We build servo drives and motors for machine makers, and our customers now want a 3 kW motor to go with our 200 V drive.
Please design an AC servo motor with a built-in encoder for our own lines.

1. Volume is 20,000 a year. Factory cost must stay under 260 euros.
2. Rating: 3 kW at 3,000 rpm, 9.8 N m continuous, 29.4 N m peak, 6,000 rpm at most, both ways.
3. The drive gives three-phase 200 V, 17.9 A continuous and 56 A peak.
4. Mounting face: 130 mm square, pilot 110 h7 and 6 mm high, four 9 mm holes on a 145 mm circle, with M8 screws put in from behind.
5. Shaft end: 28 h6, tip 63 mm from the face, 55 mm usable, key 8 x 7 x 50, M8 thread in the tip.
6. The shaft tip takes 980 N across and 392 N along. Bearings must last 20,000 hours at 3,000 rpm under both.
7. Rotor inertia: 8 kg cm² at most, for fast indexing.
8. No more than 215 mm behind the mounting face, and 12 kg.
9. Motors stand side by side at 150 mm pitch, so both cables leave on one side, across the row. Our cables fit a four-pin MIL-DTL-5015 size 22 receptacle, with earth on one pin, and a ten-pin CM10.
10. Encoder: 24-bit incremental, serial data, 5 V supply. Our repair shop must be able to change it without opening the motor.
11. Continuous duty in air up to 40 °C, with no blown air or coolant.
12. IP67, except where the shaft comes out; the customer's machine covers that place.

We turn, mill, grind, press, wind, paint and assemble in house, with a clean room. Approved suppliers cover forgings, circuit boards, rubber, castings of all kinds, sheet metal, springs, plastics, sintered parts, extrusions, tube and standard parts.

# The design

**A rotor caught between inertia and length**

Two limits pull against each other. For the same force per area in the air gap, torque goes with rotor diameter squared times length, and inertia with diameter to the fourth times length. I start from 56 mm over the magnets and a 100 mm stack, as I estimate that 90 mm would give 29.2 N m at 56 A, just short of the 29.4 asked for. As a solid cylinder of 1.82 kg, that gives ½ x 1.82 x 2.8² = 7.1 kg cm². Magnets thin at their edges and a sintered core bring that down to about 6.0, and the shaft ends with the bearings' inner rings add 1.2, so 7.2 in all. A 64 mm rotor of equal torque would be shorter but reach 6.0 x (64/56)² + 1.2 = 9.0, over the limit of 8. A 50 mm rotor needs a stack of 125 mm, and the motor would then stand 229 mm behind its face against 215 allowed. So 56 mm stays.

Twelve teeth with one coil each, and ten poles, keep the coil ends short. Coils that span several teeth cross each other at the ends. If they stood only 12 mm further out at each end, the length would be 228 mm.

Each coil has 31 turns of 1.4 mm wire. Two coils in series and two paths in parallel make a phase. I expect 38.3 V between lines per 1,000 rpm, so torque at 17.9 A is 3 x 22.1 x 17.9 / 104.7 = 11.3 N m, before about 0.17 of iron drag. A coil holds about 7.6 m of wire, or 0.12 ohm hot, which is also the resistance of a phase. Copper loss is 3 x 17.9² x 0.12 = 115 W at 17.9 A, but 9.8 N m takes only about 15.8 A and 90 W.

At 3,000 rpm the field alternates at 250 Hz, so the sheets are 0.35 mm silicon steel, 285 of them. Twelve teeth and ten poles cog 60 times a turn, every 6 degrees. I split the rotor into two rows of magnets and offset them by half of that, 3 degrees. Two spring pins between the sintered cores set the angle. At 6,000 rpm each 17.1 g magnet pulls outward with about 173 N, or 0.26 MPa on its glue, and glass tape is wound over them all. The tape brings the rotor to 56.5 mm in a 58 mm bore, 0.75 mm clear all round.

**Winding twelve coils that nearly touch**

In the closed stator, neighbouring coils are little more than 1 mm apart, so no needle could lay the last layer. Separate teeth would solve that, but they give twelve loose pieces to line up round the bore. I stamp each sheet as a chain instead. The yoke is sheared behind every slot, up to a 0.4 mm web near the rim. Opened flat, the teeth stand 29.7 mm apart, and coils 18.7 mm wide leave a lane of 11 mm. At this volume, and with the cost limit, one progressive die and plain needle winding are the right spend.

Film lines the slots, and moulded PBT insulators carry the wire round the stack's ends. A ring-shaped circuit board joins the coils in star. Everything is potted in epoxy, which carries heat to the frame and fills the space between coils. The price is that a burnt coil can't be repaired.

**Housing in three pieces**

One casting for flange and frame would save a joint. But 0.7 degrees of draft over 129 mm leaves 1.6 mm a side to bore away, and every other motor length would need a new die. The cost limit decides for an aluminium extrusion, sawn to length between two die-cast ends. Its rails come with 5 mm holes, which only need tapping M6. All eight body bolts lie inside the 130 mm square. The body is 128 mm round between its rails, so the fixing screws have 72.5 - 64 = 8.5 mm from their axis to the body, enough for an M8 head of 6.5 mm radius.

The frame is heated to 180 °C and the stack is dropped into it, with 0.2 mm of interference once cold. Aluminium outgrows steel here by 0.0013 mm a kelvin, so 0.07 mm is left at 120 °C. A 4 mm dowel clocks the stack and backs up the grip. Shrinking swells the frame, so its spigots are finished afterwards, true to the stator's bore. They have 0.03 mm of play in the ends and carry an O-ring each.

**Shaft and bearings**

The bearings' centres are 147.5 mm apart and the tip is 71.5 mm ahead of the front one. So 980 N at the tip puts 1,455 N on the front bearing and 475 N on the rear. The front one also takes 392 N plus 130 N of spring preload. For a 6306 that makes 0.56 x 1,455 + 1.93 x 522 = 1,820 N, and (29,600 / 1,820)³ million turns is about 24,000 hours. A 6206 of the same bore would reach about 9,000.

The 6306 locates the shaft. A circlip and a shoulder hold its inner ring, and a steel retainer clamps its outer ring from inside the flange, with screws in blind holes. A 6204 floats at the rear in a steel liner. At 47 mm outside it passes through the 58 mm stator bore, so the rotor can be built complete.

The shaft is C45. At the circlip groove, 62 mm from the tip, bending is 980 x 62 / 2,297 = 26 MPa before the notch effect. Even four times that at the groove, 104 MPa, stays under the 250 or so that C45 bears in rotating bending, so the shaft is strong enough. As the brief exempts the shaft's exit, I leave a 0.3 mm gap there, with the bearing's steel shields behind it. A rubbing seal would add heat.

**An encoder that comes off by itself**

24 bits are 16,777,216 counts. From a magnetic ring of 32 pole pairs, each pair would have to be split into 524,288. A glass disc with 512 lines needs 32,768, so I take the optical way. Two sensors read opposite sides, so that run-out cancels.

A die-cast carrier is piloted in a bore cut in one chucking with the rear bearing's seat. It holds the board over the disc, and a lip seal in its stem keeps grease away. An 8 mm PPS plate between bracket and cover slows the motor's heat.

**Cables and assembly**

Both receptacles point up. The phase leads run half way round the bracket, which gives enough slack to lift the power receptacle 30 mm for soldering. A low resin wall keeps them out of the joint as the bracket closes. The earth lead has its own screw in the bracket. The encoder harness makes one turn in the cover and ends in a plug.

The rotor, with both bearings on, goes into the front flange, and the retainer is screwed tight while the space is open. The wound frame is lowered over it, then the bracket closes the rear. The power receptacle, carrier, hub with disc, board and cover follow. To change an encoder, the shop takes off the cover, unplugs the harness and lifts out the board and the hub with its disc. The carrier and its seal can stay, so the motor stays shut. The new hub must be set to the magnets' angle and the encoder run once to store its errors.

**Check**

- Mounting face, shaft end and connectors: met, as given.
- Continuous torque: about 11.1 N m against 9.8, to be tested.
- Peak torque: I estimate 29.2 x 100/90 = 32.4 N m at 56 A against 29.4. The margin is there because how far the iron saturates is a guess; to be tested.
- Speed: at 6,000 rpm the winding makes 230 V, more than the supply, so the drive must weaken the field. Please confirm that yours can, and that it stands a peak of 230 x 1.41 = 324 V if it trips there. To be tested.
- Bearing life: met for fatigue, 24,000 hours at the front, the harder loaded end. Whether the grease lasts as long in the warm motor is to be tested.
- Inertia: met, about 7.2 kg cm² against 8.
- Length and mass: met, 204 mm against 215 and about 10.5 kg against 12.
- Pitch and cable side: met, with a 130 mm body at 150 mm pitch and both receptacles on top.
- 24 bits, serial data, 5 V: not shown yet. The wires are there, but the sensors and chips aren't in the model; they must be added, and shown to split each line into 32,768. Accuracy to be tested. The sensors' pad numbers must be checked before the board is ordered.
- Encoder change: met.
- Duty at 40 °C: I estimate 108 to 120 °C in the winding, below the 155 °C of its class F wire, as long as the flange is bolted to a metal plate that draws off heat; to be tested. There is no sensor in the winding, so the drive must work out overloads.
- IP67: to be tested, above all at the stator dowel, whose hole goes through the frame's wall. The dowel needs sealant, which isn't drawn yet.
- Cost: not costed; it must be priced against the 260 euros before release. The extrusion, the hinged stack and the cast ends serve it.

Two more points stay open. The carrier touches the bracket metal on metal, which keeps it true but lets heat past the plate, so the board's temperature must be worked out against its chips' limit. And the front bearing's outer ring loosens by 72 x 10e-6 x 60 = 0.04 mm when the flange is 60 °C warmer, so it relies on the retainer's clamp. Its friction must be worked out against the 1,455 N; if it falls short, this seat needs a steel liner too.

design.py (build123d, millimetres) builds the pieces and their assembly, and ends with product, the parts list, where each made piece names the folder of its shop programs. Its other words: bodies: what moves as one, the first standing still; joins: how the copies of a body hold; joints: a tree, each at 0 in the pose drawn; cables: drawn only; order: each copy with the way it comes from, and how far; show: about six seconds of the product at work; stands: false if it is held, hung or bolted down; mounted: what a wall, door or bench holds; in_place: wound, tied or threaded where it sits; yearly: how many are made in a year; spec: the ratings, loads, sizes and flows of such a product; drives: what moves each axis; tools: tool points with their payload. Part 1 of 2:

FILE: design.py
"""AC servo motor, 3 kW at 3000 rpm, 200 V, 130 mm flange, with a 24-bit incremental encoder.

Pieces are drawn with z along the shaft toward the encoder and y toward the connectors.
Sizes named ..._AT are depths behind the mounting face.
"""
import math
from functools import cache

from build123d import *


# Outline that flange, frame and bracket share; each side is the last one turned by 90 degrees
SQUARE = 130
HALF = SQUARE / 2
BODY_R = 64
RAIL_IN, RAIL_OUT = 27, 39
BOLT = (59.5, 34)
SPIGOT_D, SPIGOT_LENGTH, SPIGOT_DEPTH, SPIGOT_PLAY = 121, 7, 7.2, 0.03  # H7/h6, to keep the shaft square to the flange; the spigots are finished with the stator in the frame
LEAD_IN, LEAD_IN_LENGTH = 0.6, 1.6  # 20 degrees, its mouth wider than the fitted O-ring
STOCK = 0.5  # left on the castings where they are machined
DRAFT, CORE_DRAFT = 0.7, 1.5
BLEND = 0.8  # where two cast faces meet
CORD, GROOVE_DEPTH, GROOVE_WIDTH = 1.5, 1.15, 2  # O-rings
CLEAR = {3: 3.4, 4: 4.5, 6: 6.6}
PITCH = {2.5: 0.45, 3: 0.5, 4: 0.7, 6: 1, 8: 1.25}
WASHERS = {3: (3.1, 5.6, 1), 4: (4.1, 7, 1.2), 6: (6.1, 9.9, 1.6)}  # DIN 7980: bore, outside, thickness
W3, W4, W6 = (size[2] for size in WASHERS.values())
PLAIN_WASHER = (3.2, 6, 0.5)  # ISO 7092 M3
DOWEL_PRESS = 0.02

# Front flange: the standard face of 130 mm servo motors, with a 145 bolt circle and a 110 h7 pilot
FLANGE_DEPTH, CORNER_R = 29, 23
EAR_THICK, SEAT_THICK, SEAT_R, SEAT_SQUARE = 9, 12, 9, 115
MOUNT_PCD, MOUNT_D = 145, 9
PILOT_D, PILOT_HEIGHT = 110 - 0.02, 6  # the middle of h7
NOTCH_DEPTH = 8
SHAFT_GAP = 0.3
RETAINER_PCD, RETAINER_D, RETAINER_BORE, RETAINER_THICK = 84, 100, 63, 4
RETAINER_THREAD, RETAINER_SINK = 9.5, 9  # its screws go in from inside, into blind holes
RETAINER_NIP = 0.15  # the bearing stands out of its seat by more than its width may fall short, so that the retainer clamps it

# Frame
FRAME_AT, FRAME_LENGTH = FLANGE_DEPTH, 100
RIB_GAP, RIB_PITCH, RIB_ROOT, FLUTE_DEPTH = 3, 5, 56.5, 0.8
FRAME_THREAD, FRAME_RING_D = 17, 118
SHOULDER_D = 114  # the stack is dropped against this step
STATOR_PIN, STATOR_PIN_AT, STATOR_PIN_TIP = (4, 8), 112, 55.8  # a dowel through the underside clocks the stack and locks it against turning

# Rear bracket with the power box
BRACKET_AT = FRAME_AT + FRAME_LENGTH
RIM_THICK, LUG_END, DRUM_END, BRACKET_DEPTH = 5, 32, 36, 39
BAR_HALF, LUG_WAIST = 24, 16
DRUM_R, DRUM_END_R, END_WALL = 62.5, 61, 4
FIN_PITCH, FIN_THICK, FIN_TIP, FIN_END, FINS = 6, 2.6, 1.2, 34.4, range(-6, 5)
BOX_WIDTH, BOX_END, BOX_TOP, BOX_CHIN, BOX_NECK, BOX_CHAMFER = 42.5, 46, 93, 64, 56, 1.2
BOX_MIDDLE = (RIM_THICK + BOX_END) / 2
BOX_ROOM = 34
EARTH_R, EARTH_ANGLE, EARTH_Z = 38, 255, 27
LINER_D, LINER_LENGTH, LINER_PRESS = 52, 16, 0.09
CARRIER_PILOT_D = 27  # H7, bored with the bearing's seat

# Encoder plate and cover
PLATE_AT, PLATE_THICK = BRACKET_AT + BRACKET_DEPTH, 8
COVER_AT, COVER_DEPTH, COVER_FLANGE = PLATE_AT + PLATE_THICK, 28, 4
COVER_RIM_R, COVER_R, COVER_END_R, COVER_WALL = 42.5, 40, 38.7, 2.5
COVER_SCREW, COVER_EAR = (41, -25), 4
PAD_MARGIN = 1
BOSS_X, BOSS_WIDTH, BOSS_TOP = -17, 24, 42.5
BOSS_MIDDLE = (COVER_FLANGE + COVER_DEPTH) / 2
PLATE_RING_D, COVER_RING_D = 70, 79

# Receptacles: power MIL-DTL-5015 shell 22, insert 22-22, thread 1 3/8-18; encoder CM10, ten pins
POWER_FLANGE, POWER_FLANGE_THICK, POWER_HOLES, POWER_BARREL, POWER_TAIL, POWER_TOP = 40.5, 2.5, 31.75, 34.9, 30, 114
POWER_PIN, POWER_CUP = 5.2, 14
SIGNAL_FLANGE, SIGNAL_FLANGE_THICK, SIGNAL_HOLES, SIGNAL_BARREL, SIGNAL_TAIL, SIGNAL_TOP = 23.5, 1.5, 18.2, 15.8, 14, 52
SIGNAL_PIN, SIGNAL_CUP = 2.8, 13
GASKET, GASKET_SET = 1, 0.8  # free and squeezed
POWER_CAP_D, POWER_CAP_HEIGHT, SIGNAL_CAP_D, SIGNAL_CAP_HEIGHT, CAP_GRIP = 38, 27, 18.4, 10.2, 0.975

# Stator: 12 teeth, 31 turns on each, two parallel paths in star: 38.3 V per 1000 rpm, 11 N m at 17.9 A, about 32.4 at 56 A
TEETH, STATOR_D, STATOR_BORE = 12, 116, 58
SHRINK_FIT = 0.2  # the frame goes on at 180 C; it outgrows the stack by 0.0013 a kelvin, so 0.07 is left at 120 C
STACK_AT, STACK = 35, 100
SHEET, PACK = 0.35, 20  # sheets are bonded in packs
SHEETS = int(STACK / SHEET)  # whole sheets; their glue takes up the rest
TOOTH, SLOT_TOP, SLOT_BOTTOM, SLOT_MOUTH, SLOT_CORNER = 8.8, 31.5, 50.5, 4, 0.7
HINGE_R, HINGE_WEB, HINGE_EYE, HINGE_NOTCH = 57.4, 0.4, 1, 2  # the web that links two teeth, between an eye and a notch in the rim
CUT = 0.02  # the sheared joint from slot to eye has no gap, and is drawn as a hairline
PIN_WAY = (STATOR_PIN[0] + 0.2, STATOR_PIN_TIP - 0.3)  # width and floor of the groove for the frame's dowel
PEG_R, PEG_D = 53, 2.2
FILM, LAP = 0.5, 2.5  # the liners stand out of the stack at both ends and lap the insulators
WIRE, WIRE_PITCH = 1.4, 1.5
LAYERS = [range(0, 12), range(11, 0, -1), range(1, 9)]  # rows, counted from the yoke, in the order of winding
FIRST_ROW, FIRST_LAYER = SLOT_BOTTOM - FILM - WIRE_PITCH / 2 - 0.05, TOOTH / 2 + FILM + WIRE_PITCH / 2
INNER_CHEEK, OUTER_CHEEK, CHEEK_HEIGHT, POST_HEIGHT = (30.5, 31.9), (SLOT_BOTTOM, SLOT_BOTTOM + 1.4), 9.8, 11
CHEEKS = [(INNER_CHEEK, TOOTH, CHEEK_HEIGHT), (OUTER_CHEEK, 22, POST_HEIGHT)]
RING_AT, RING_D, RING_BORE, BOARD_THICK = STACK_AT + STACK + POST_HEIGHT, 110, 68, 1.6
LEAD_END = POST_HEIGHT + BOARD_THICK + 1
PHASE_STARTS = {"U": (51, -75), "V": (48, -110), "W": (45, -88)}  # radius and angle; far from the box, so that the leads have slack, and clear of the insulators' cheeks under the board
LEAD_D, SIGNAL_WIRE_D = 2.8, 1  # 2.5 and 0.14 mm2, FEP
LEAD_Z = 23.5
FENCE_R, FENCE_HEIGHT, FENCE_ARC = 53, 4.5, (-100, 50)  # the phase leads lie side by side behind a wall of resin, which keeps them out of the joint as the bracket closes

# Rotor: 10 poles in two rows
POLES, ROTOR_D, MAGNET, MAGNET_EDGE, ROW_OFFSET, WRAP = 10, 56, 4, 1.6, 3, 0.25
CORE_R, CORE_BORE, CORE_LENGTH, CORE_PRESS = ROTOR_D / 2 - MAGNET, 32, STACK / 2, 0.05
CORE_RIB, CORE_RIB_HEIGHT = 1.6, 0.8
CORE_PIN, CORE_PIN_R, CORE_PIN_DEPTH = (3, 12), 20, 6.3  # two spring pins between the cores set the offset of the rows

# Shaft: 28 h6 end with a DIN 6885 key 8 x 7 x 50 and a centre tapped M8
SHAFT_D, SHAFT_OUT, SHAFT_USABLE, TIP_THREAD = 28, 63, 55, 16
KEY_WIDTH, KEY_HEIGHT, KEY_LENGTH, KEYWAY_DEPTH = 8, 7, 50, 4
KEYWAY_WIDTH = KEY_WIDTH - 0.03  # P9
KEY_AT = -SHAFT_OUT + 2 + KEY_LENGTH / 2
FRONT_BEARING, REAR_BEARING = (30, 72, 19), (20, 47, 14)  # 6306 and 6204: bore, outside, width; over 20,000 h at 3000 rpm with 980 N across and 392 N along the shaft
FRONT_BEARING_AT = -1
FRONT_BEARING_END = FRONT_BEARING_AT + FRONT_BEARING[2]
BEARING_PRESS = 0.01
LINER_BORE = REAR_BEARING[1] + 0.02  # G6, finished with the liner in the bracket; the outer ring slides in it as the motor warms
LINER_RUN_OUT = 0.4  # the boring tool ends in this chamfer, short of the bracket's floor
REAR_BEARING_AT = BRACKET_AT + DRUM_END - LINER_LENGTH
CIRCLIP_GROOVE, CIRCLIP_THICK = 28.6, 1.5  # DIN 471, 30 mm
COLLAR_D, NECK_D, SEAL_D, STUB_D, STUB_LENGTH, STUB_THREAD = 38, 26, 12, 8, 7, 7.5
SEAL = (SEAL_D, 22, 5)

# Encoder
HUB_AT, HUB_LENGTH, HUB_D, HUB_FLANGE_D, HUB_FLANGE = COVER_AT + 3, 9, 12, 24, 4
STUB_PLAY = 0.01
DISC_D, DISC_THICK, TRACK_R = 38, 1, 16.7  # 512 lines at 0.2048; two sensors read them on opposite sides, so that run-out cancels
CARRIER_HEIGHT, CARRIER_UNDER, CARRIER_BASE, CARRIER_SCREW = 10.5, 0.5, 2.5, 30  # the sensors stand 1.6 over the disc
CARRIER_SPIGOT, CARRIER_PLAY, STEM_D, FOOT_D, POST_D = 2.5, 0.02, 30.6, 6.6, 6
BOARD_AT, BOARD_D, BOARD_BORE, BOARD_PCD, BOARD_HOLE = COVER_AT + CARRIER_HEIGHT, 56, 14, 49, 2.7
BOARD_THREAD, BOARD_PIN, BOARD_PIN_DEPTH, BOARD_PIN_HOLE = 5.5, (2.5, 6), 4, 2.55
SOCKET, SOCKET_PITCH = (-11, 12), 1.25

UP = (Align.CENTER, Align.CENTER, Align.MIN)
DOWN = (Align.CENTER, Align.CENTER, Align.MAX)


def turned_by(point, degrees):
    a = math.radians(degrees)
    return (point[0] * math.cos(a) - point[1] * math.sin(a), point[0] * math.sin(a) + point[1] * math.cos(a))


def around(point, count=4):
    return [turned_by(point, 360 * k / count) for k in range(count)]


def lean(length, degrees):
    return length * math.tan(math.radians(degrees))


def outline(corners, plane=Plane.XY):
    """A face from its corners (x, y), or (x, y, radius) where they are rounded."""
    with BuildSketch(plane) as sketch:
        points = [c[:2] for c in corners]
        turn = sum(a[0] * b[1] - a[1] * b[0] for a, b in zip(points, points[1:] + points[:1]))
        Polygon(*(points if turn > 0 else points[::-1]), align=None)
        for x, y, radius in (c for c in corners if len(c) > 2):
            fillet(sketch.vertices().sort_by_distance((x, y, 0))[0], radius)
    return sketch.sketch


def section(corners):
    """Half a turned section from its corners (r, z)."""
    return outline(corners, Plane.XZ)


def seams(builder, beyond):
    """The edges where the last feature met the piece, beyond that z."""
    return [edge for edge in builder.edges(Select.NEW) if edge.center().Z > beyond]


def core_pin(d, depth, draft=CORE_DRAFT):
    """A cored hole of diameter d at its mouth, z = 0; a negative depth goes toward -z."""
    with BuildPart() as pin:
        revolve(section([(0, 0), (d / 2, 0), (d / 2 - lean(abs(depth), draft), depth), (0, depth)]), Axis.Z)
    return pin.part


def drill_depth(m, thread):
    return thread + 4 * PITCH[m]


def tapped_hole(m, thread):
    """A blind tapped hole from z = 0 toward -z, with the drill's point."""
    r, deep = (m - PITCH[m]) / 2, drill_depth(m, thread)
    with BuildPart() as hole:
        revolve(section([(0, 0), (m / 2, 0), (m / 2, -thread), (r, -thread), (r, -deep), (0, -deep - lean(r, 20))]), Axis.Z)
    return hole.part


def drilled_hole(d, depth):
    """A blind hole from z = 0 toward -z, with the drill's point."""
    with BuildPart() as hole:
        revolve(section([(0, 0), (d / 2, 0), (d / 2, -depth), (0, -depth - lean(d / 2, 20))]), Axis.Z)
    return hole.part


def dowel_hole(d, depth):
    """Drilled 0.2 under and 1 deeper than it is reamed."""
    with BuildPart() as hole:
        add(drilled_hole(d - 0.2, depth + 1))
        Cylinder((d - DOWEL_PRESS) / 2, depth, align=DOWN)
    return hole.part


BOLTS = around(BOLT)
PHASE_PADS = {phase: turned_by((r, 0), angle) for phase, (r, angle) in PHASE_STARTS.items()}
MOUNTS = around(turned_by((MOUNT_PCD / 2, 0), 45))
RETAINER_SCREWS = around(turned_by((RETAINER_PCD / 2, 0), 45))
COVER_SCREWS = around(COVER_SCREW)
CARRIER_SCREWS = around((CARRIER_SCREW, 0), 2)
BOARD_SCREWS = around((0, -BOARD_PCD / 2), 3)
BOARD_PINS = around((0, BOARD_PCD / 2), 3)[1:]
CORE_PINS = around(turned_by((CORE_PIN_R, 0), ROW_OFFSET / 2), 2)
POWER_SCREWS = around((POWER_HOLES / 2, POWER_HOLES / 2))
SIGNAL_SCREWS = around((SIGNAL_HOLES / 2, SIGNAL_HOLES / 2))
POWER_PINS = around((POWER_PIN, POWER_PIN))  # A, D, C, B
SIGNAL_PINS = [((k - (n - 1) / 2) * SIGNAL_PIN, row * SIGNAL_PIN) for row, n in ((1, 3), (0, 4), (-1, 3)) for k in range(n)]
PAD_THREAD, POWER_THREAD, SIGNAL_THREAD, EARTH_THREAD = 8, 7, 6.5, 7.2
BOX_FACE = Plane((0, BOX_TOP, BOX_MIDDLE), x_dir=(1, 0, 0), z_dir=(0, 1, 0))
BOSS_FACE = Plane((BOSS_X, BOSS_TOP, BOSS_MIDDLE), x_dir=(1, 0, 0), z_dir=(0, 1, 0))
EARTH_SCREW = turned_by((EARTH_R, 0), EARTH_ANGLE)
EARTH_FACE = Plane((*EARTH_SCREW, EARTH_Z), x_dir=(*EARTH_SCREW, 0), z_dir=(0, 0, -1))


# ---------------------------------------------------------------- housing

def spigot_bore(face, way):
    """Corners of the bore that takes the frame's spigot, with a lead-in for its O-ring."""
    r = SPIGOT_D / 2
    return [(r + LEAD_IN, face), (r, face + way * LEAD_IN_LENGTH), (r, face + way * SPIGOT_DEPTH)]


FRONT_SEAT_R, FRONT_SEAT_END = FRONT_BEARING[1] / 2, FRONT_BEARING_END - RETAINER_NIP
PASSAGE_R = FRONT_BEARING[0] / 2 + SHAFT_GAP
FRONT_WEB, FRONT_RELIEF, FRONT_NOSE, FRONT_BOSS_R = (-2, 3), (31.5, -3.2), -5.5, FRONT_SEAT_R + 4.5
FLANGE_PILOT = [(PILOT_D / 2 - 0.6, -PILOT_HEIGHT), (PILOT_D / 2, -PILOT_HEIGHT + 0.6), (PILOT_D / 2, 0)]
FLANGE_SEAT = [(FRONT_SEAT_R + 0.6, FRONT_SEAT_END), (FRONT_SEAT_R, FRONT_SEAT_END - 0.6), (FRONT_SEAT_R, FRONT_BEARING_AT)]


def flange_pockets():
    """Notches for the front bolts' heads, and pockets that core out the rails and the ears."""
    ear = [(46.5, 42, 2), (61.5, 42, 1), (61.5, 45, 1), (48.5, 45, 2), (45, 48.5, 2), (45, 61.5, 1), (41, 61.5, 1), (41, 47.5, 2)]
    with BuildPart() as pockets:
        with BuildSketch(Plane.XY.offset(-STOCK)):
            with Locations(*[Rot(0, 0, 90 * k) * Pos(BOLT[0] + 5, BOLT[1] - 0.5) for k in range(4)]):
                RectangleRounded(22, 13, 5)
        extrude(amount=NOTCH_DEPTH + STOCK, taper=2)
        with PolarLocations(0, 4):
            add(drafted(outline(ear, Plane.XY.offset(-STOCK)), EAR_THICK - 3, 2))
            for y, d in ((1 - BOLT[1], 7.5), (-24, 5), (22.5, 5)):
                with Locations((HALF - d / 2 - 2.1, y, -STOCK)):
                    add(core_pin(d, 25))
    return pockets.part


@cache
def flange_casting():
    front, floor, back = -STOCK, FRONT_BEARING_AT + STOCK, FLANGE_DEPTH + STOCK
    pilot, spigot, seat = PILOT_D / 2 + STOCK, SPIGOT_D / 2 - STOCK, FRONT_SEAT_R - STOCK
    with BuildSketch(Plane.XY.offset(front)) as body:
        Circle(BODY_R)
        for turn in (0, 90):
            Rectangle(SQUARE, 2 * RAIL_OUT, rotation=turn)
        fillet([v for v in body.vertices() if abs(math.hypot(v.X, v.Y) - BODY_R) < 0.01], 1)
    with BuildSketch(Plane.XY.offset(EAR_THICK)) as seats:
        Rectangle(SEAT_SQUARE, SEAT_SQUARE)
        with Locations(*MOUNTS):
            Circle(SEAT_R)
        fillet(seats.vertices(), 3)
    with BuildPart() as casting:
        with BuildSketch(Plane.XY.offset(front)):
            RectangleRounded(SQUARE, SQUARE, CORNER_R)
        extrude(amount=EAR_THICK - front, taper=DRAFT)
        fillet(casting.edges().group_by(Axis.Z)[-1], 0.6)
        # raised seats for the mounting bolts
        add(drafted(seats.sketch, SEAT_THICK - EAR_THICK, 8))
        fillet(casting.edges().group_by(Axis.Z)[-1], BLEND)
        add(drafted(body.sketch, back - front, DRAFT))
        fillet(seams(casting, EAR_THICK - 0.01), BLEND)
        # pilot, with a recess round the nose
        revolve(section([(0, front), (pilot + 0.2, front), (pilot, -PILOT_HEIGHT - STOCK), (51, -PILOT_HEIGHT - STOCK), (50.5, FRONT_WEB[0], 1),
                         (FRONT_BOSS_R - 1, FRONT_WEB[0], 1), (FRONT_BOSS_R - 1.5, FRONT_NOSE, 1), (0, FRONT_NOSE)]), Axis.Z)
        with BuildSketch(Plane.XY.offset(FRONT_WEB[0])):
            with PolarLocations(45, 8, 22.5):
                Rectangle(14, 3.5)
        extrude(amount=-3, taper=5)
        # room for the coil ends, round the bearing boss
        revolve(section([(0, back), (spigot, back), (spigot - 0.2, FLANGE_DEPTH - SPIGOT_DEPTH + STOCK), (59.4, FLANGE_DEPTH - SPIGOT_DEPTH + STOCK),
                         (58.6, FRONT_WEB[1], 2), (FRONT_BOSS_R + 0.5, FRONT_WEB[1], 2), (FRONT_BOSS_R, FRONT_SEAT_END + STOCK), (0, FRONT_SEAT_END + STOCK)]), Axis.Z, mode=Mode.SUBTRACT)
        with BuildSketch(Plane.XY.offset(FRONT_WEB[1])):
            with PolarLocations(49.5, 8, 22.5):
                Rectangle(22, 3.5)
        extrude(amount=9, taper=3)
        with Locations(*[(x, y, FRONT_WEB[1]) for x, y in RETAINER_SCREWS]):
            add(core_pin(10, FRONT_SEAT_END + STOCK - FRONT_WEB[1], 2))
        revolve(section([(0, back), (seat + 0.2, back), (seat + 0.2, FRONT_SEAT_END + STOCK), (seat - 0.25, floor), (FRONT_RELIEF[0], floor), (FRONT_RELIEF[0] - 0.4, FRONT_RELIEF[1], 1),
                         (PASSAGE_R - STOCK, FRONT_RELIEF[1]), (PASSAGE_R - STOCK - 0.2, FRONT_NOSE), (0, FRONT_NOSE)]), Axis.Z, mode=Mode.SUBTRACT)
        add(flange_pockets(), mode=Mode.SUBTRACT)
        # holes are cored small and drilled
        with Locations(*[(x, y, back) for x, y in BOLTS]):
            add(core_pin(CLEAR[6] - 0.4, NOTCH_DEPTH - back), mode=Mode.SUBTRACT)
        with Locations(*[(x, y, SEAT_THICK) for x, y in MOUNTS]):
            add(core_pin(MOUNT_D - 0.5, front - SEAT_THICK, 2), mode=Mode.SUBTRACT)
        with Locations(*[(x, y, FRONT_SEAT_END + STOCK) for x, y in RETAINER_SCREWS]):
            add(core_pin(3, -RETAINER_THREAD), mode=Mode.SUBTRACT)
    return casting.part


def make_front_flange():
    far = SQUARE
    with BuildPart() as flange:
        add(flange_casting())
        revolve(section([(45, -10), (45, -PILOT_HEIGHT), *FLANGE_PILOT, (far, 0), (far, -10)]), Axis.Z, mode=Mode.SUBTRACT)
        revolve(section([(0, FLANGE_DEPTH + 1), (far, FLANGE_DEPTH + 1), (far, FLANGE_DEPTH), *spigot_bore(FLANGE_DEPTH, -1), (RETAINER_D / 2, FLANGE_DEPTH - SPIGOT_DEPTH),
                         (RETAINER_D / 2, FRONT_SEAT_END), *FLANGE_SEAT, (PASSAGE_R, FRONT_BEARING_AT), (PASSAGE_R, -10), (0, -10)]), Axis.Z, mode=Mode.SUBTRACT)
        for spots, d in ((MOUNTS, MOUNT_D), (BOLTS, CLEAR[6])):
            with Locations(*spots):
                Hole(d / 2)
        with Locations(*[(x, y, FRONT_SEAT_END) for x, y in RETAINER_SCREWS]):
            add(tapped_hole(4, RETAINER_THREAD), mode=Mode.SUBTRACT)
    return flange.part


@cache
def frame_profile():
    """The extruded section: a tube with four fluted bolt rails and four sets of three ribs."""
    middle = (RAIL_IN + RAIL_OUT) / 2
    with BuildSketch() as profile:
        Circle(BODY_R)
        with PolarLocations(0, 4):
            with Locations((HALF, middle), (HALF, -middle)):
                Rectangle(18, RAIL_OUT - RAIL_IN, align=(Align.MAX, Align.CENTER))
            with Locations((RIB_ROOT, -middle - RIB_PITCH / 2), (RIB_ROOT, -middle + RIB_PITCH / 2)):
                RectangleRounded(15, RIB_GAP, 1.2, align=(Align.MIN, Align.CENTER), mode=Mode.SUBTRACT)
            with Locations((HALF - FLUTE_DEPTH, middle - RIB_PITCH / 2), (HALF - FLUTE_DEPTH, middle + RIB_PITCH / 2)):
                RectangleRounded(3, RIB_GAP, 0.3, align=(Align.MIN, Align.CENTER), mode=Mode.SUBTRACT)
        fillet([v for v in profile.vertices() if abs(max(abs(v.X), abs(v.Y)) - HALF) < 0.01], 0.4)
        fillet([v for v in profile.vertices() if abs(math.hypot(v.X, v.Y) - BODY_R) < 0.01], 0.8)
        Circle(SHOULDER_D / 2, mode=Mode.SUBTRACT)
        with Locations(*BOLTS):
            Circle((6 - PITCH[6]) / 2, mode=Mode.SUBTRACT)
    return profile.sketch


FRAME_GROOVE = LEAD_IN_LENGTH + 1  # from the joint face to the O-ring's groove; a land on each side of it centres the end piece
FRAME_BORE = [(STATOR_D / 2 + 0.4, FRAME_LENGTH + SPIGOT_LENGTH), (STATOR_D / 2, FRAME_LENGTH + SPIGOT_LENGTH - 0.8), (STATOR_D / 2, STACK_AT - FRAME_AT)]
PIN_FACE = Plane((0, -BODY_R, STATOR_PIN_AT - FRAME_AT), x_dir=(1, 0, 0), z_dir=(0, -1, 0))


def make_frame():
    r, tip = (SPIGOT_D - SPIGOT_PLAY) / 2, SPIGOT_LENGTH
    floor = SPIGOT_D / 2 - GROOVE_DEPTH
    end = [(0, -tip), (r - 0.4, -tip), (r, 0.4 - tip), (r, -FRAME_GROOVE - GROOVE_WIDTH), (floor, -FRAME_GROOVE - GROOVE_WIDTH), (floor, -FRAME_GROOVE), (r, -FRAME_GROOVE), (r, 0), (SQUARE, 0)]
    with BuildPart() as frame:
        with Locations((0, 0, -tip)):
            add(extrude(frame_profile(), amount=FRAME_LENGTH + 2 * tip, mode=Mode.PRIVATE))
        revolve(section(end + [(x, FRAME_LENGTH - z) for x, z in end[::-1]]), Axis.Z, mode=Mode.INTERSECT)
        revolve(section([(0, FRAME_BORE[0][1]), *FRAME_BORE, (0, FRAME_BORE[-1][1])]), Axis.Z, mode=Mode.SUBTRACT)
        with Locations(PIN_FACE):
            Hole((STATOR_PIN[0] - DOWEL_PRESS) / 2, STATOR_PIN[1])
        with Locations(*[(x, y, z) for x, y in BOLTS for z in (0, FRAME_LENGTH - FRAME_THREAD)]):
            Cylinder(3, FRAME_THREAD, align=UP, mode=Mode.SUBTRACT)
    return frame.part


def cover_outline(plane, margin=0):
    """The round flange with four ears that bracket, encoder plate and cover share."""
    x, y = COVER_SCREW[0] + COVER_EAR + margin, COVER_SCREW[1] - COVER_EAR - margin
    ear = outline([(20, y), (x, y, 3 + margin), (x, -14 + margin, 3), (x - 10, -3 + margin), (20, -3)])
    with BuildSketch(plane) as sketch:
        Circle(COVER_RIM_R + margin)
        with PolarLocations(0, 4):
            add(ear)
        fillet([v for v in sketch.vertices() if abs(math.hypot(v.X, v.Y) - COVER_RIM_R - margin) < 0.01], 2)
    return sketch.sketch


def drafted(sketch, amount, degrees):
    """A prism that narrows away from its sketch."""
    base = Plane(sketch.face())
    base = base if amount > 0 else -base
    prism = Solid.extrude(sketch.face(), base.z_dir * abs(amount))
    return prism.draft([f for f in prism.faces() if abs(f.normal_at().dot(base.z_dir)) < 0.01], base, degrees)


REAR_SEAT_END = DRUM_END - LINER_LENGTH
BRACKET_SEAT = [(LINER_D / 2 + 0.5, REAR_SEAT_END), (LINER_D / 2, REAR_SEAT_END + 0.5), (LINER_D / 2, DRUM_END), (CARRIER_PILOT_D / 2, DRUM_END)]


@cache
def bracket_room():
    """The hollow of the bracket's drum, as cast."""
    spigot, floor, seat = SPIGOT_D / 2 - STOCK, DRUM_END - END_WALL, LINER_D / 2 - STOCK
    with BuildPart() as room:
        revolve(section([(0, -STOCK), (spigot, -STOCK), (spigot - 0.2, SPIGOT_DEPTH - STOCK), (59, SPIGOT_DEPTH - STOCK), (57.5, floor, 1.5), (41, floor, 1.5), (39, floor + 3, 1.5),
                         (30.8, floor + 3, 1.5), (30.3, REAR_SEAT_END - STOCK), (seat + 0.2, REAR_SEAT_END - STOCK), (seat - 0.25, DRUM_END - STOCK),
                         (CARRIER_PILOT_D / 2 - STOCK, DRUM_END - STOCK), (CARRIER_PILOT_D / 2 - STOCK - 0.2, BRACKET_DEPTH + STOCK), (0, BRACKET_DEPTH + STOCK)]), Axis.Z)
        with BuildSketch(Plane.XY.offset(floor + 3)):
            with PolarLocations(44, 4, math.degrees(math.atan2(COVER_SCREW[1], COVER_SCREW[0]))):
                Rectangle(31, 3.5)
        extrude(amount=-6.5, taper=3, mode=Mode.SUBTRACT)
        with Locations(*[(x, y, floor + 3) for x, y in COVER_SCREWS + CARRIER_SCREWS]):
            add(core_pin(8.4, -8.5, 3), mode=Mode.SUBTRACT)
        with Locations(EARTH_FACE):
            add(core_pin(8, EARTH_Z - floor - 3, -3), mode=Mode.SUBTRACT)
            add(core_pin(3, -EARTH_THREAD))
    return room.part


@cache
def box_room():
    """The hollow of the power box, open to the drum in front."""
    floor = DRUM_END - END_WALL
    wall, post = BOX_ROOM / 2, POWER_HOLES / 2 - 3.5
    corners = [(*turned_by(c, 90 * k), 2) for k in range(4) for c in ((wall, post), (post, post), (post, wall))]
    with BuildPart() as room:
        add(drafted(outline(corners, BOX_FACE.offset(STOCK)), 50 - BOX_TOP - STOCK, 1))
        extrude(outline([(40, floor - 0.6), (BOX_NECK + 1.3, floor, 1), (BOX_CHIN + 4.5, BOX_END), (40, BOX_END)], Plane.YZ), amount=BOX_WIDTH / 2, both=True, mode=Mode.SUBTRACT)
    return room.part


@cache
def bracket_casting():
    middle, rail = (RAIL_IN + RAIL_OUT) / 2, RAIL_OUT - RAIL_IN
    parting = Plane.XY.offset(RIM_THICK)
    with BuildSketch(parting) as rim:
        Circle(BODY_R)
        with PolarLocations(0, 4):
            with Locations((HALF, middle), (HALF, -middle)):
                RectangleRounded(20, rail, 0.8, align=(Align.MAX, Align.CENTER))
            with Locations((HALF, 0)):
                RectangleRounded(20, 2 * BAR_HALF, 0.8, align=(Align.MAX, Align.CENTER))
    with BuildSketch(parting) as lug_foot:
        with Locations((HALF, middle)):
            RectangleRounded(20, rail, 0.8, align=(Align.MAX, Align.CENTER))
    with BuildPart() as lug:
        add(drafted(lug_foot.sketch, LUG_END - RIM_THICK, DRAFT))
        fillet(lug.edges().group_by(Axis.Z)[-1], 0.4)
    with BuildSketch(parting) as fin_foot:
        with Locations((FIN_TIP, 0)):
            RectangleRounded(12, FIN_THICK, FIN_TIP, align=(Align.MAX, Align.CENTER))
    with BuildPart() as fin:
        add(drafted(fin_foot.sketch, FIN_END - RIM_THICK, DRAFT))
        fillet(fin.edges().group_by(Axis.Z)[-1], 0.7)
    tips = BODY_R - FIN_THICK / 2 - 0.1
    with BuildPart() as box:
        side, rear = BOX_WIDTH / 2, BOX_WIDTH / 2 - lean(BOX_END - RIM_THICK, DRAFT)
        half = [(side, RIM_THICK), (rear, BOX_END - BOX_CHAMFER), (rear - BOX_CHAMFER, BOX_END)]
        extrude(outline(half + [(-x, z) for x, z in half[::-1]], Plane.XZ), amount=-BOX_TOP - STOCK)
        extrude(outline([(0, 0), (0, DRUM_END), (BOX_NECK, DRUM_END), (BOX_CHIN, BOX_END), (SQUARE, BOX_END), (SQUARE, 0)], Plane.YZ), amount=BOX_WIDTH, both=True, mode=Mode.INTERSECT)
    with BuildPart() as casting:
        revolve(section([(0, RIM_THICK), (DRUM_R, RIM_THICK), (DRUM_END_R, DRUM_END), (0, DRUM_END)]), Axis.Z)
        add(box.part)
        fillet([edge for edge in seams(casting, RIM_THICK + 1) if edge.center().Z < FIN_END], BLEND)
        # the drum's end is rounded, except under the box
        clear = math.degrees(math.asin((side + 2 * BLEND) / DRUM_END_R))
        with BuildSketch(Plane.XZ.rotated((0, 0, 90 + clear))):
            with Locations((DRUM_END_R, DRUM_END)):
                Rectangle(1.8, 1.8)
            add(outline([(0, RIM_THICK), (DRUM_R, RIM_THICK), (DRUM_END_R, DRUM_END, 1), (0, DRUM_END)]), mode=Mode.SUBTRACT)
        revolve(axis=Axis.Z, revolution_arc=360 - 2 * clear, mode=Mode.SUBTRACT)
        add(drafted(cover_outline(Plane.XY.offset(DRUM_END), PAD_MARGIN), BRACKET_DEPTH + STOCK - DRUM_END, 5))
        fillet([edge for edge in casting.edges().filter_by_position(Axis.Z, DRUM_END, DRUM_END + 0.01) if math.hypot(edge.center().X, edge.center().Y) < BOX_NECK - 0.5], BLEND)
        with PolarLocations(0, 4):
            add(lug.part)
        fillet(seams(casting, RIM_THICK + 0.1), BLEND)
        with Locations(*[Rot(0, 0, 90 * face) * Pos(math.sqrt(tips ** 2 - (k * FIN_PITCH) ** 2), k * FIN_PITCH) for face in range(4) for k in FINS if face != 1 or k * FIN_PITCH < -side]):
            add(fin.part)
        fillet(seams(casting, RIM_THICK + 0.1), 0.5)
        add(drafted(rim.sketch, -RIM_THICK - STOCK, 1))
        add(bracket_room(), mode=Mode.SUBTRACT)
        add(box_room(), mode=Mode.SUBTRACT)
        with Locations(*[(x, y, LUG_WAIST) for x, y in BOLTS]):
            for end in (-STOCK, LUG_END):
                add(core_pin(5.3, end - LUG_WAIST, -CORE_DRAFT), mode=Mode.SUBTRACT)
    return casting.part


def make_rear_bracket():
    far = SQUARE
    with BuildPart() as bracket:
        add(bracket_casting())
        revolve(section([(0, -1), (far, -1), (far, 0), *spigot_bore(0, 1), (34, SPIGOT_DEPTH), (34, REAR_SEAT_END), *BRACKET_SEAT,
                         (CARRIER_PILOT_D / 2, BRACKET_DEPTH - 0.4), (CARRIER_PILOT_D / 2 + 0.4, BRACKET_DEPTH), (BOX_NECK, BRACKET_DEPTH),
                         (BOX_NECK, BRACKET_DEPTH + 1), (0, BRACKET_DEPTH + 1)]), Axis.Z, mode=Mode.SUBTRACT)
        with Locations(*BOLTS):
            Hole(CLEAR[6] / 2)
        with Locations(*[(x, y, BRACKET_DEPTH) for x, y in COVER_SCREWS + CARRIER_SCREWS]):
            add(tapped_hole(3, PAD_THREAD), mode=Mode.SUBTRACT)
        with Locations(BOX_FACE):
            Box(2 * BOX_WIDTH, 2 * BOX_WIDTH, 1, align=UP, mode=Mode.SUBTRACT)
            with Locations(*POWER_SCREWS):
                add(tapped_hole(3, POWER_THREAD), mode=Mode.SUBTRACT)
        with Locations(EARTH_FACE):
            add(tapped_hole(4, EARTH_THREAD), mode=Mode.SUBTRACT)
    return bracket.part


def make_bearing_liner():
    outer, inner = (LINER_D + LINER_PRESS) / 2, LINER_BORE / 2
    with BuildPart() as liner:
        revolve(section([(inner + 0.5, 0), (outer - 0.3, 0), (outer, 0.3), (outer, LINER_LENGTH - 0.6), (outer - 0.6, LINER_LENGTH),
                         (inner + LINER_RUN_OUT, LINER_LENGTH), (inner, LINER_LENGTH - LINER_RUN_OUT), (inner, 0.5)]), Axis.Z)
    return liner.part


def make_bearing_retainer():
    with BuildPart() as retainer:
        with BuildSketch():
            Circle(RETAINER_D / 2)
            Circle(RETAINER_BORE / 2, mode=Mode.SUBTRACT)
        extrude(amount=RETAINER_THICK)
        with Locations(*[(x, y, RETAINER_THICK) for x, y in RETAINER_SCREWS]):
            CounterSinkHole(CLEAR[4] / 2, RETAINER_SINK / 2, counter_sink_angle=90)
    return retainer.part


# ---------------------------------------------------------------- stator

SLOT_LIP = STATOR_BORE / 2 + 1
SHOE_TIP = turned_by((SLOT_LIP, -SLOT_MOUTH / 2), 180 / TEETH)
SHOE_ANGLE = math.degrees(math.atan2(SHOE_TIP[1] - TOOTH / 2, SLOT_TOP - SHOE_TIP[0]))
SLOT_APEX = lean(SLOT_BOTTOM, 180 / TEETH)


def slot_corners(inset=0):
    """Half a slot, in the axes of the tooth beside it: the back of the shoe, the flank, and the bottom to near the slot's middle."""
    flank, bottom, off = TOOTH / 2 + inset, SLOT_BOTTOM - inset, turned_by((0, inset), -SHOE_ANGLE)
    return [(SHOE_TIP[0] + off[0], SHOE_TIP[1] + off[1]), (SLOT_TOP + lean(inset, SHOE_ANGLE / 2), flank, SLOT_CORNER - inset), (bottom, flank, SLOT_CORNER - inset), (bottom, SLOT_APEX - 1)]


def slot(mouth):
    """A whole slot, with its middle on the x axis and its mouth reaching in to that radius."""
    lower = [(mouth, -SLOT_MOUTH / 2), *[(*turned_by(c, -180 / TEETH), *c[2:]) for c in slot_corners()[:-1]]]
    return [*lower, (math.hypot(SLOT_BOTTOM, SLOT_APEX), 0), *[(c[0], -c[1], *c[2:]) for c in lower[::-1]]]


SLOT = slot(STATOR_BORE / 2 - 2)
HINGE_EYE_R, HINGE_NOTCH_R = HINGE_R - (HINGE_WEB + HINGE_EYE) / 2, HINGE_R + (HINGE_WEB + HINGE_NOTCH) / 2


def make_stator_lamination():
    """A chain of twelve teeth, stamped in the round. The yoke is sheared behind each slot, up to a thin hinge at the rim; one joint is cut right through.

    The stack is opened out flat to be lined and wound, which leaves the needle a lane of 11 between the finished coils.
    Then it is rolled shut on a mandrel and tacked by laser in the notch of the open joint.
    """
    with BuildPart() as lamination:
        with BuildSketch():
            Circle((STATOR_D + SHRINK_FIT) / 2)
            Circle(STATOR_BORE / 2, mode=Mode.SUBTRACT)
            with PolarLocations(0, TEETH, 180 / TEETH):
                add(outline(SLOT), mode=Mode.SUBTRACT)
                Rectangle(HINGE_EYE_R, CUT, align=(Align.MIN, Align.CENTER), mode=Mode.SUBTRACT)
            for r, d in ((HINGE_EYE_R, HINGE_EYE), (HINGE_NOTCH_R, HINGE_NOTCH)):
                with PolarLocations(r, TEETH, 180 / TEETH):
                    Circle(d / 2, mode=Mode.SUBTRACT)
            with PolarLocations(HINGE_R, 1, 180 / TEETH):
                SlotCenterToCenter(HINGE_WEB + HINGE_EYE, HINGE_EYE, mode=Mode.SUBTRACT)
            with PolarLocations(PEG_R, TEETH):
                Circle(PEG_D / 2, mode=Mode.SUBTRACT)
            with Locations((0, -PIN_WAY[1])):
                RectangleRounded(PIN_WAY[0], 5, 0.3, align=(Align.CENTER, Align.MAX), mode=Mode.SUBTRACT)
        extrude(amount=SHEET)
    return lamination.part


LINER_SPAN = STACK + 2 * LAP


def make_slot_liner():
    """Creased film on one flank of a tooth, from the shoe's tip to the joint of the yoke."""
    with BuildPart() as liner:
        extrude(outline(slot_corners() + slot_corners(FILM)[::-1]), amount=LINER_SPAN)
    return liner.part


SADDLE, SADDLE_WALL = TOOTH / 2 + FILM, 1.3


def make_tooth_insulator():
    """Sits on the end of a tooth: a saddle for the wire between two cheeks, pegged into the yoke. Its sides are flush with the tooth, and the liners lie over them."""
    with BuildPart() as insulator:
        with BuildSketch(Plane.YZ.offset(INNER_CHEEK[1] - 0.5)):
            RectangleRounded(TOOTH, 2 * SADDLE, SADDLE - LAP)
            RectangleRounded(TOOTH - 2 * SADDLE_WALL, 2 * (SADDLE - SADDLE_WALL), SADDLE - LAP - SADDLE_WALL, mode=Mode.SUBTRACT)
            Rectangle(3 * SADDLE, 2 * SADDLE, align=(Align.CENTER, Align.MAX), mode=Mode.SUBTRACT)
        extrude(amount=OUTER_CHEEK[0] - INNER_CHEEK[1] + 1)
        for (near, far), width, height in CHEEKS:
            with BuildSketch():
                with Locations(((near + far) / 2, 0)):
                    RectangleRounded(far - near, width, 0.4)
            extrude(amount=height, taper=0.8)
        add(drafted(outline([(PEG_R - 2.4, -3.5), (PEG_R + 2, -3.5, 0.8), (PEG_R + 2, 3.5, 0.8), (PEG_R - 2.4, 3.5)]), 1.4, 2))
        with Locations((PEG_R, 0)):
            add(core_pin(PEG_D - 0.1, -2.5, 2))
    return insulator.part


def turn_outline(half):
    """The outline of a turn round the tooth and its two saddles, that far from the tooth's middle."""
    with BuildSketch() as turn:
        with Locations((0, STACK / 2)):
            RectangleRounded(2 * half, STACK + 2 * half, half - LAP)
    return turn.sketch


def coil_passes():
    """Each pass of the wire through a slot, in the order of winding: (x, y, layer), on the tooth's two flanks in turn."""
    return [(FIRST_ROW - row * WIRE_PITCH, side * (FIRST_LAYER + layer * WIRE_PITCH), layer) for layer, rows in enumerate(LAYERS) for row in rows for side in (-1, 1)]


def make_coil():
    """Three layers of wire round a tooth, with both ends standing up for the board. The turns are drawn as smooth layers."""
    passes = coil_passes()
    with BuildPart() as coil:
        for layer, rows in enumerate(LAYERS):
            near, far = FIRST_ROW - max(rows) * WIRE_PITCH - WIRE / 2, FIRST_ROW - min(rows) * WIRE_PITCH + WIRE / 2
            with BuildSketch(Plane.YZ.offset(near)):
                add(turn_outline(FIRST_LAYER + layer * WIRE_PITCH + WIRE / 2))
                add(turn_outline(FIRST_LAYER - WIRE / 2), mode=Mode.SUBTRACT)
            extrude(amount=far - near)
        with Locations(*[(x, y, STACK) for x, y, _ in (passes[0], passes[-1])]):
            Cylinder(WIRE / 2 - 0.02, LEAD_END, align=UP)
    return coil.part


COIL_STARTS, COIL_ENDS = around(coil_passes()[0][:2], TEETH), around(coil_passes()[-1][:2], TEETH)
COIL_HOLE, PHASE_HOLE = WIRE + 0.3, 2.4


def make_connection_board():
    with BuildPart() as board:
        with BuildSketch():
            Circle(RING_D / 2)
            Circle(RING_BORE / 2, mode=Mode.SUBTRACT)
        extrude(amount=BOARD_THICK)
        for spots, d in ((COIL_STARTS + COIL_ENDS, COIL_HOLE), (PHASE_PADS.values(), PHASE_HOLE)):
            with Locations(*spots):
                Hole(d / 2)
    return board.part


def make_potting():
    """Resin round the coil ends and in the slots, where it parts the phases and takes the place of wedges. The pockets for the turns and insulators are drawn smooth."""
    bore, outer, ring = STATOR_BORE / 2, STATOR_D / 2, STACK + POST_HEIGHT
    front, end = -POST_HEIGHT - 0.8, STACK + LEAD_END + 1
    with BuildPart() as coil_room:
        for layer, rows in enumerate(LAYERS):
            r = FIRST_LAYER + (layer + 0.5) * WIRE_PITCH
            near, far = FIRST_ROW - (max(rows) + 0.5) * WIRE_PITCH, FIRST_ROW - (min(rows) - 0.5) * WIRE_PITCH
            if layer == 0:
                near, far = INNER_CHEEK[1] - 0.7, OUTER_CHEEK[0] + 0.2
            with BuildSketch(Plane.YZ.offset(near)):
                add(turn_outline(r))
            extrude(amount=far - near)
        lined = [turned_by((SLOT_LIP - 0.2, -SLOT_MOUTH / 2), 180 / TEETH), *slot_corners(FILM), (SLOT_BOTTOM + 0.5, SLOT_APEX - 1)]
        extrude(outline(lined + [(c[0], -c[1], *c[2:]) for c in lined[::-1]], Plane.XY.offset(-LAP)), amount=LINER_SPAN)
        for (near, far), width, height in (*CHEEKS, ((OUTER_CHEEK[0] + 0.5, PEG_R + 2), 7, 1.5)):
            with Locations(((near + far) / 2, 0, -height / 2), ((near + far) / 2, 0, STACK + height / 2)):
                Box(far - near + 0.3, width + 0.2, height)
        with Locations(*[(x, y, STACK) for x, y, _ in coil_passes()[::len(coil_passes()) - 1]]):
            Cylinder(WIRE / 2 + 0.02, LEAD_END, align=UP)
    with BuildPart() as potting:
        revolve(section([(bore + 0.2, 0), (SHOULDER_D / 2, 0), (SHOULDER_D / 2, front, 0.5), (bore + 0.8, front, 0.5)]), Axis.Z)
        revolve(section([(bore + 0.2, STACK), (outer, STACK), (outer, STACK + 0.2), (57, STACK + 2), (56.5, end, 1), (33, end, 0.5), (32.5, ring + 0.8),
                         (bore + 0.8, STACK + CHEEK_HEIGHT + 0.8)]), Axis.Z)
        fence = [(FENCE_R, end - 1), (56.4, end - 1), (56, end + FENCE_HEIGHT, 1), (FENCE_R + 0.3, end + FENCE_HEIGHT, 1)]
        revolve(outline(fence, Plane.XZ.rotated((0, 0, FENCE_ARC[0]))), Axis.Z, FENCE_ARC[1] - FENCE_ARC[0])
        with PolarLocations(0, TEETH, 180 / TEETH):
            add(extrude(outline([c[:2] for c in slot(bore + 0.2)]), amount=STACK, mode=Mode.PRIVATE))
        with PolarLocations(0, TEETH):
            add(coil_room.part, mode=Mode.SUBTRACT)
        revolve(section([(RING_BORE / 2, ring), (RING_D / 2, ring), (RING_D / 2, ring + BOARD_THICK), (RING_BORE / 2, ring + BOARD_THICK)]), Axis.Z, mode=Mode.SUBTRACT)
        with Locations(*[(x, y, ring + BOARD_THICK) for x, y in PHASE_PADS.values()]):
            Cylinder(LEAD_D / 2 + 0.05, 5, align=UP, mode=Mode.SUBTRACT)  # the resin closes round the leads, over their joints
    return potting.part


# ---------------------------------------------------------------- rotor

SHAFT_END = HUB_AT + STUB_LENGTH
# ground seats: diameter, from, to
SEATS = [(SHAFT_D - 0.01, -SHAFT_OUT, SHAFT_USABLE - SHAFT_OUT), (FRONT_BEARING[0] + BEARING_PRESS, SHAFT_USABLE - SHAFT_OUT, FRONT_BEARING_END),
         (CORE_BORE + CORE_PRESS, STACK_AT, STACK_AT + STACK), (REAR_BEARING[0] + BEARING_PRESS, REAR_BEARING_AT, REAR_BEARING_AT + REAR_BEARING[2]),
         (SEAL_D, REAR_BEARING_AT + REAR_BEARING[2], HUB_AT), (STUB_D - STUB_PLAY, HUB_AT, SHAFT_END)]
RELIEF_WIDTH, RELIEF_DEPTH = 1.5, 0.25
# grooves: bottom diameter, from, to; a relief for the wheel lies at the shoulder of each seat
GROOVES = [(CIRCLIP_GROOVE, FRONT_BEARING_AT - CIRCLIP_THICK - 0.1, FRONT_BEARING_AT), *[(d - 2 * RELIEF_DEPTH, b - RELIEF_WIDTH, b) for d, a, b in SEATS[:2]],
           *[(d - 2 * RELIEF_DEPTH, a, a + RELIEF_WIDTH) for d, a, b in SEATS[2:]]]
CENTRES = {8: 10, 3: 4}  # mouths of the 60 degree centres at the two threads


def shaft_corners(stock=0):
    """The shaft's outline from the output end, with a lead-in on each seat; stock is left on the ground seats."""
    (out, front, core, rear, seal, stub), collar, neck = [(d / 2 + stock, a, b) for d, a, b in SEATS], COLLAR_D / 2, NECK_D / 2
    rising = lambda r, a, b, c: [(r - c - stock, a), (r, a + c + stock), (r, b)]
    falling = lambda r, a, b, c: [(r, a), (r, b - c - stock), (r - c - stock, b)]
    return [*rising(*out, 1), *rising(*front, 0.5), (collar - 0.3, front[2]), (collar, front[2] + 0.3), (collar, core[1] - 0.3), (collar - 0.3, core[1]),
            *falling(*core, 0.8), (neck, core[2]), (neck, rear[1] - 0.3), (neck - 0.3, rear[1]), *falling(*rear, 0.6), *falling(*seal, 0.6), *falling(*stub, 0.4)]


def make_shaft():
    with BuildPart() as shaft:
        revolve(section([(0, -SHAFT_OUT), *shaft_corners(), (0, SHAFT_END)]), Axis.Z)
        for d, a, b in GROOVES:
            revolve(section([(d / 2, a), (COLLAR_D, a), (COLLAR_D, b), (d / 2, b)]), Axis.Z, mode=Mode.SUBTRACT)
        for m, thread, face in ((8, TIP_THREAD, -Plane.XY.offset(-SHAFT_OUT)), (3, STUB_THREAD, Plane.XY.offset(SHAFT_END))):
            with Locations(face):
                add(tapped_hole(m, thread), mode=Mode.SUBTRACT)
                Cone(0, CENTRES[m] / 2, lean(CENTRES[m] / 2, 60), align=DOWN, mode=Mode.SUBTRACT)
        with BuildSketch(Plane.ZX.offset(SHAFT_D / 2 - KEYWAY_DEPTH)):
            with Locations((KEY_AT, 0)):
                SlotOverall(KEY_LENGTH, KEYWAY_WIDTH)
        extrude(amount=KEY_HEIGHT, mode=Mode.SUBTRACT)
    return shaft.part


def core_outline():
    with BuildSketch() as sketch:
        Circle(CORE_R)
        with PolarLocations(CORE_R, POLES, 180 / POLES):
            RectangleRounded(2 * CORE_RIB_HEIGHT, CORE_RIB, 0.3)
    return sketch.sketch


def make_rotor_core():
    """Sintered, with ten ribs that space the magnets. The pins' holes lie half the offset beside a pole, and the second core is turned end for end."""
    r = CORE_BORE / 2
    with BuildPart() as core:
        extrude(core_outline(), amount=CORE_LENGTH)
        revolve(section([(0, 0), (r + 0.5, 0), (r, 0.5), (r, CORE_LENGTH - 0.5), (r + 0.5, CORE_LENGTH), (0, CORE_LENGTH)]), Axis.Z, mode=Mode.SUBTRACT)
        with Locations(*[(x, y, CORE_LENGTH) for x, y in CORE_PINS]):
            add(drilled_hole(CORE_PIN[0], CORE_PIN_DEPTH), mode=Mode.SUBTRACT)
    return core.part


def make_magnet():
    """Thick in the middle and thin at the edges, for a sinusoidal field."""
    inner, gap = CORE_R + 0.03, CORE_RIB / 2 + 0.05
    foot, edge = (turned_by((math.sqrt(r * r - gap * gap), -gap), 180 / POLES) for r in (inner, CORE_R + MAGNET_EDGE))
    low = lambda p: (p[0], -p[1])
    with BuildPart() as magnet:
        with BuildSketch():
            with BuildLine():
                ThreePointArc(foot, (inner, 0), low(foot))
                Line(low(foot), low(edge))
                ThreePointArc(low(edge), (ROTOR_D / 2, 0), edge)
                Line(edge, foot)
            make_face()
        extrude(amount=CORE_LENGTH - 0.2)
    return magnet.part


def ring(bore, outside, width):
    with BuildPart() as piece:
        Cylinder(outside / 2, width, align=UP)
        Hole(bore / 2)
    return piece.part


def make_rotor_wrap():
    return ring(ROTOR_D, ROTOR_D + 2 * WRAP, STACK)


def make_balance_weight():
    with BuildPart() as dab:
        revolve(section([(0, 0), (2.2, 0), (2, 1.5, 1), (0, 1.5)]), Axis.Z)
    return dab.part


# ---------------------------------------------------------------- encoder

PLATE_WEB, PLATE_PLAY = 2.4, 0.2
GATE_MARK = (-COVER_SCREW[1] + COVER_EAR, 35, 1.6)  # a dimple in the side of the lower left ear

def make_encoder_plate():
    """A ribbed heat barrier between bracket and cover, with an O-ring in each face. The carrier's stem centres it, and the carrier's feet clock it."""
    top, under = PLATE_THICK, PLATE_THICK - PLATE_WEB
    bore, lip = (STEM_D + PLATE_PLAY) / 2, COVER_R - COVER_WALL - 0.2
    hub = bore + 2
    front, rear = (PLATE_RING_D + CORD) / 2, (COVER_RING_D + CORD) / 2
    with BuildPart() as plate:
        add(drafted(cover_outline(Plane.XY.offset(top)), -top, DRAFT))
        add(drafted(cover_outline(Plane.XY, -1.8), under - 0.6, DRAFT), mode=Mode.SUBTRACT)
        revolve(section([(0, 0), (front + 1.9, 0), (front + 2.1, under), (0, under)]), Axis.Z)
        revolve(section([(hub, 0), (front - 1.9, 0), (front - 2.1, under, 0.8), (hub + 0.3, under, 0.8)]), Axis.Z, mode=Mode.SUBTRACT)
        with BuildSketch(Plane.XY.offset(under)):
            with PolarLocations(25.5, 8):
                Rectangle(18, 1.8)
        extrude(amount=-under, taper=1.5)
        for spots, d in ((COVER_SCREWS, 7), (CARRIER_SCREWS, FOOT_D + 3.6)):
            with Locations(*[(x, y, under) for x, y in spots]):
                add(core_pin(d, -under))
        revolve(section([(lip - 1.6, top), (lip, top), (lip - 0.05, top + 1.5), (lip - 0.5, top + 2), (lip - 1.4, top + 2)]), Axis.Z)
        revolve(section([(0, 0), (bore - 0.1, 0), (bore, top - 0.5), (bore + 0.5, top), (0, top)]), Axis.Z, mode=Mode.SUBTRACT)
        for groove, face, floor in ((front, 0, GROOVE_DEPTH), (rear, top, top - GROOVE_DEPTH)):
            half = GROOVE_WIDTH / 2
            revolve(section([(groove - half - 0.05, face), (groove + half + 0.05, face), (groove + half, floor), (groove - half, floor)]), Axis.Z, mode=Mode.SUBTRACT)
        for spots, d in ((COVER_SCREWS, CLEAR[3] + 0.2), (CARRIER_SCREWS, FOOT_D + 2 * PLATE_PLAY)):
            with Locations(*spots):
                add(core_pin(d, top, DRAFT), mode=Mode.SUBTRACT)
        with Locations(Plane((-GATE_MARK[0], -GATE_MARK[1], top / 2), z_dir=(1, 0, 0))):
            add(core_pin(GATE_MARK[2], 0.2, 60), mode=Mode.SUBTRACT)
    return plate.part


@cache
def cover_room():
    with BuildPart() as room:
        revolve(section([(0, -STOCK), (COVER_R - COVER_WALL + 0.5, -STOCK), (COVER_R - COVER_WALL + 0.5, 0), (COVER_R - COVER_WALL, 0.6), (COVER_END_R - COVER_WALL, COVER_DEPTH - COVER_WALL, 1.5), (0, COVER_DEPTH - COVER_WALL)]), Axis.Z)
        # a rib keeps the receptacle's inner screw holes blind
        x, y = BOSS_X + SIGNAL_HOLES / 2, BOSS_TOP - drill_depth(3, SIGNAL_THREAD) - 2.4
        add(drafted(outline([(x - 3.2, y, 1.5), (x + 3.2, y, 1.5), (x + 3.2, COVER_R), (x - 3.2, COVER_R)], Plane.XY.offset(COVER_DEPTH)), 3.5 - COVER_DEPTH, 1), mode=Mode.SUBTRACT)
    return room.part


@cache
def boss_room():
    with BuildPart() as room:
        with Locations(BOSS_FACE.offset(STOCK)):
            add(core_pin(SIGNAL_TAIL + 1.5, -20))
    return room.part


@cache
def cover_casting():
    side, narrow = BOSS_WIDTH / 2 + 0.2, BOSS_WIDTH / 2 + 0.2 - lean(COVER_DEPTH - COVER_FLANGE, DRAFT)
    with BuildPart() as casting:
        revolve(section([(0, COVER_FLANGE), (COVER_R, COVER_FLANGE), (COVER_END_R, COVER_DEPTH), (0, COVER_DEPTH)]), Axis.Z)
        plan = [(BOSS_X - side, COVER_FLANGE), (BOSS_X + side, COVER_FLANGE), (BOSS_X + narrow, COVER_DEPTH), (BOSS_X - narrow, COVER_DEPTH)]
        extrude(outline(plan, Plane.XZ.offset(-20)), amount=20 - BOSS_TOP - STOCK)
        fillet([edge for edge in seams(casting, COVER_FLANGE + 1) if edge.center().Z < COVER_DEPTH - 1], 1.5)
        fillet([edge for edge in casting.edges().group_by(Axis.Z)[-1] if edge.center().Y < BOSS_TOP], 1)
        add(drafted(cover_outline(Plane.XY.offset(COVER_FLANGE)), -COVER_FLANGE - STOCK, 1))
        fillet([edge for edge in casting.edges().filter_by(GeomType.CIRCLE) if abs(edge.radius - COVER_R) < 0.01], BLEND)
        add(cover_room(), mode=Mode.SUBTRACT)
        add(boss_room(), mode=Mode.SUBTRACT)
    return casting.part


def make_encoder_cover():
    with BuildPart() as cover:
        add(cover_casting())
        split(bisect_by=Plane.XY)
        with Locations(*COVER_SCREWS):
            Hole(CLEAR[3] / 2)
        with Locations(BOSS_FACE):
            Box(BOSS_WIDTH + 4, BOSS_WIDTH, 1, align=UP, mode=Mode.SUBTRACT)
            with Locations(*SIGNAL_SCREWS):
                add(tapped_hole(3, SIGNAL_THREAD), mode=Mode.SUBTRACT)
    return cover.part


CARRIER_TIP = -PLATE_THICK - CARRIER_SPIGOT
SEAL_AT = COVER_AT + CARRIER_UNDER - SEAL[2]
CARRIER_PILOT = [((CARRIER_PILOT_D - CARRIER_PLAY) / 2 - 0.4, CARRIER_TIP), ((CARRIER_PILOT_D - CARRIER_PLAY) / 2, CARRIER_TIP + 0.4), ((CARRIER_PILOT_D - CARRIER_PLAY) / 2, -PLATE_THICK)]
CARRIER_SEAT = [(SEAL[1] / 2 + 0.4, CARRIER_TIP), (SEAL[1] / 2 + 0.4, -6), (SEAL[1] / 2, -5), (SEAL[1] / 2, CARRIER_UNDER)]


@cache
def carrier_casting():
    wall, seat, rim = DISC_D / 2 + 1.5, SEAL[1] / 2 - STOCK, CARRIER_HEIGHT - 1
    tip, foot, pilot = CARRIER_TIP - STOCK, -PLATE_THICK - STOCK, CARRIER_PILOT_D / 2 + STOCK
    with BuildPart() as casting:
        revolve(section([(seat + 0.6, tip), (pilot - 0.1, tip), (pilot, foot), (STEM_D / 2 - 0.25, foot), (STEM_D / 2, CARRIER_UNDER), (wall + 2.4, CARRIER_UNDER), (wall + 2.1, rim), (wall + 0.3, rim),
                         (wall, CARRIER_BASE, 1), (8.1, CARRIER_BASE), (8, CARRIER_UNDER - STOCK), (seat, CARRIER_UNDER - STOCK)]), Axis.Z)
        with BuildSketch(Plane.XY.offset(CARRIER_UNDER)):
            with PolarLocations(CARRIER_SCREW - 3, 2):
                RectangleRounded(14, 12, 3)
        extrude(amount=CARRIER_BASE - CARRIER_UNDER, taper=3)
        with Locations(*[(x, y, CARRIER_UNDER) for x, y in CARRIER_SCREWS]):
            add(core_pin(FOOT_D, foot - CARRIER_UNDER))
        with Locations(*[(x, y, CARRIER_UNDER) for x, y in BOARD_SCREWS + BOARD_PINS]):
            add(core_pin(POST_D, CARRIER_HEIGHT + STOCK - CARRIER_UNDER))
    return casting.part


def make_encoder_carrier():
    """A cup that shades the disc and holds the dowelled board over it. Its stem, with the shaft seal inside, and its two feet pass through the plate and seat on the bracket, metal on metal."""
    far = COVER_R
    with BuildPart() as carrier:
        add(carrier_casting())
        revolve(section([(0, CARRIER_TIP - 1), (far, CARRIER_TIP - 1), (far, -PLATE_THICK), *CARRIER_PILOT[::-1], *CARRIER_SEAT, (0, CARRIER_UNDER)]), Axis.Z, mode=Mode.SUBTRACT)
        split(bisect_by=Plane.XY.offset(CARRIER_HEIGHT), keep=Keep.BOTTOM)
        with Locations(*CARRIER_SCREWS):
            Hole(CLEAR[3] / 2)
        for spots, hole in ((BOARD_SCREWS, tapped_hole(2.5, BOARD_THREAD)), (BOARD_PINS, dowel_hole(BOARD_PIN[0], BOARD_PIN_DEPTH))):
            with Locations(*[(x, y, CARRIER_HEIGHT) for x, y in spots]):
                add(hole, mode=Mode.SUBTRACT)
    return carrier.part


HUB_BORE_DEPTH = STUB_LENGTH + 0.3
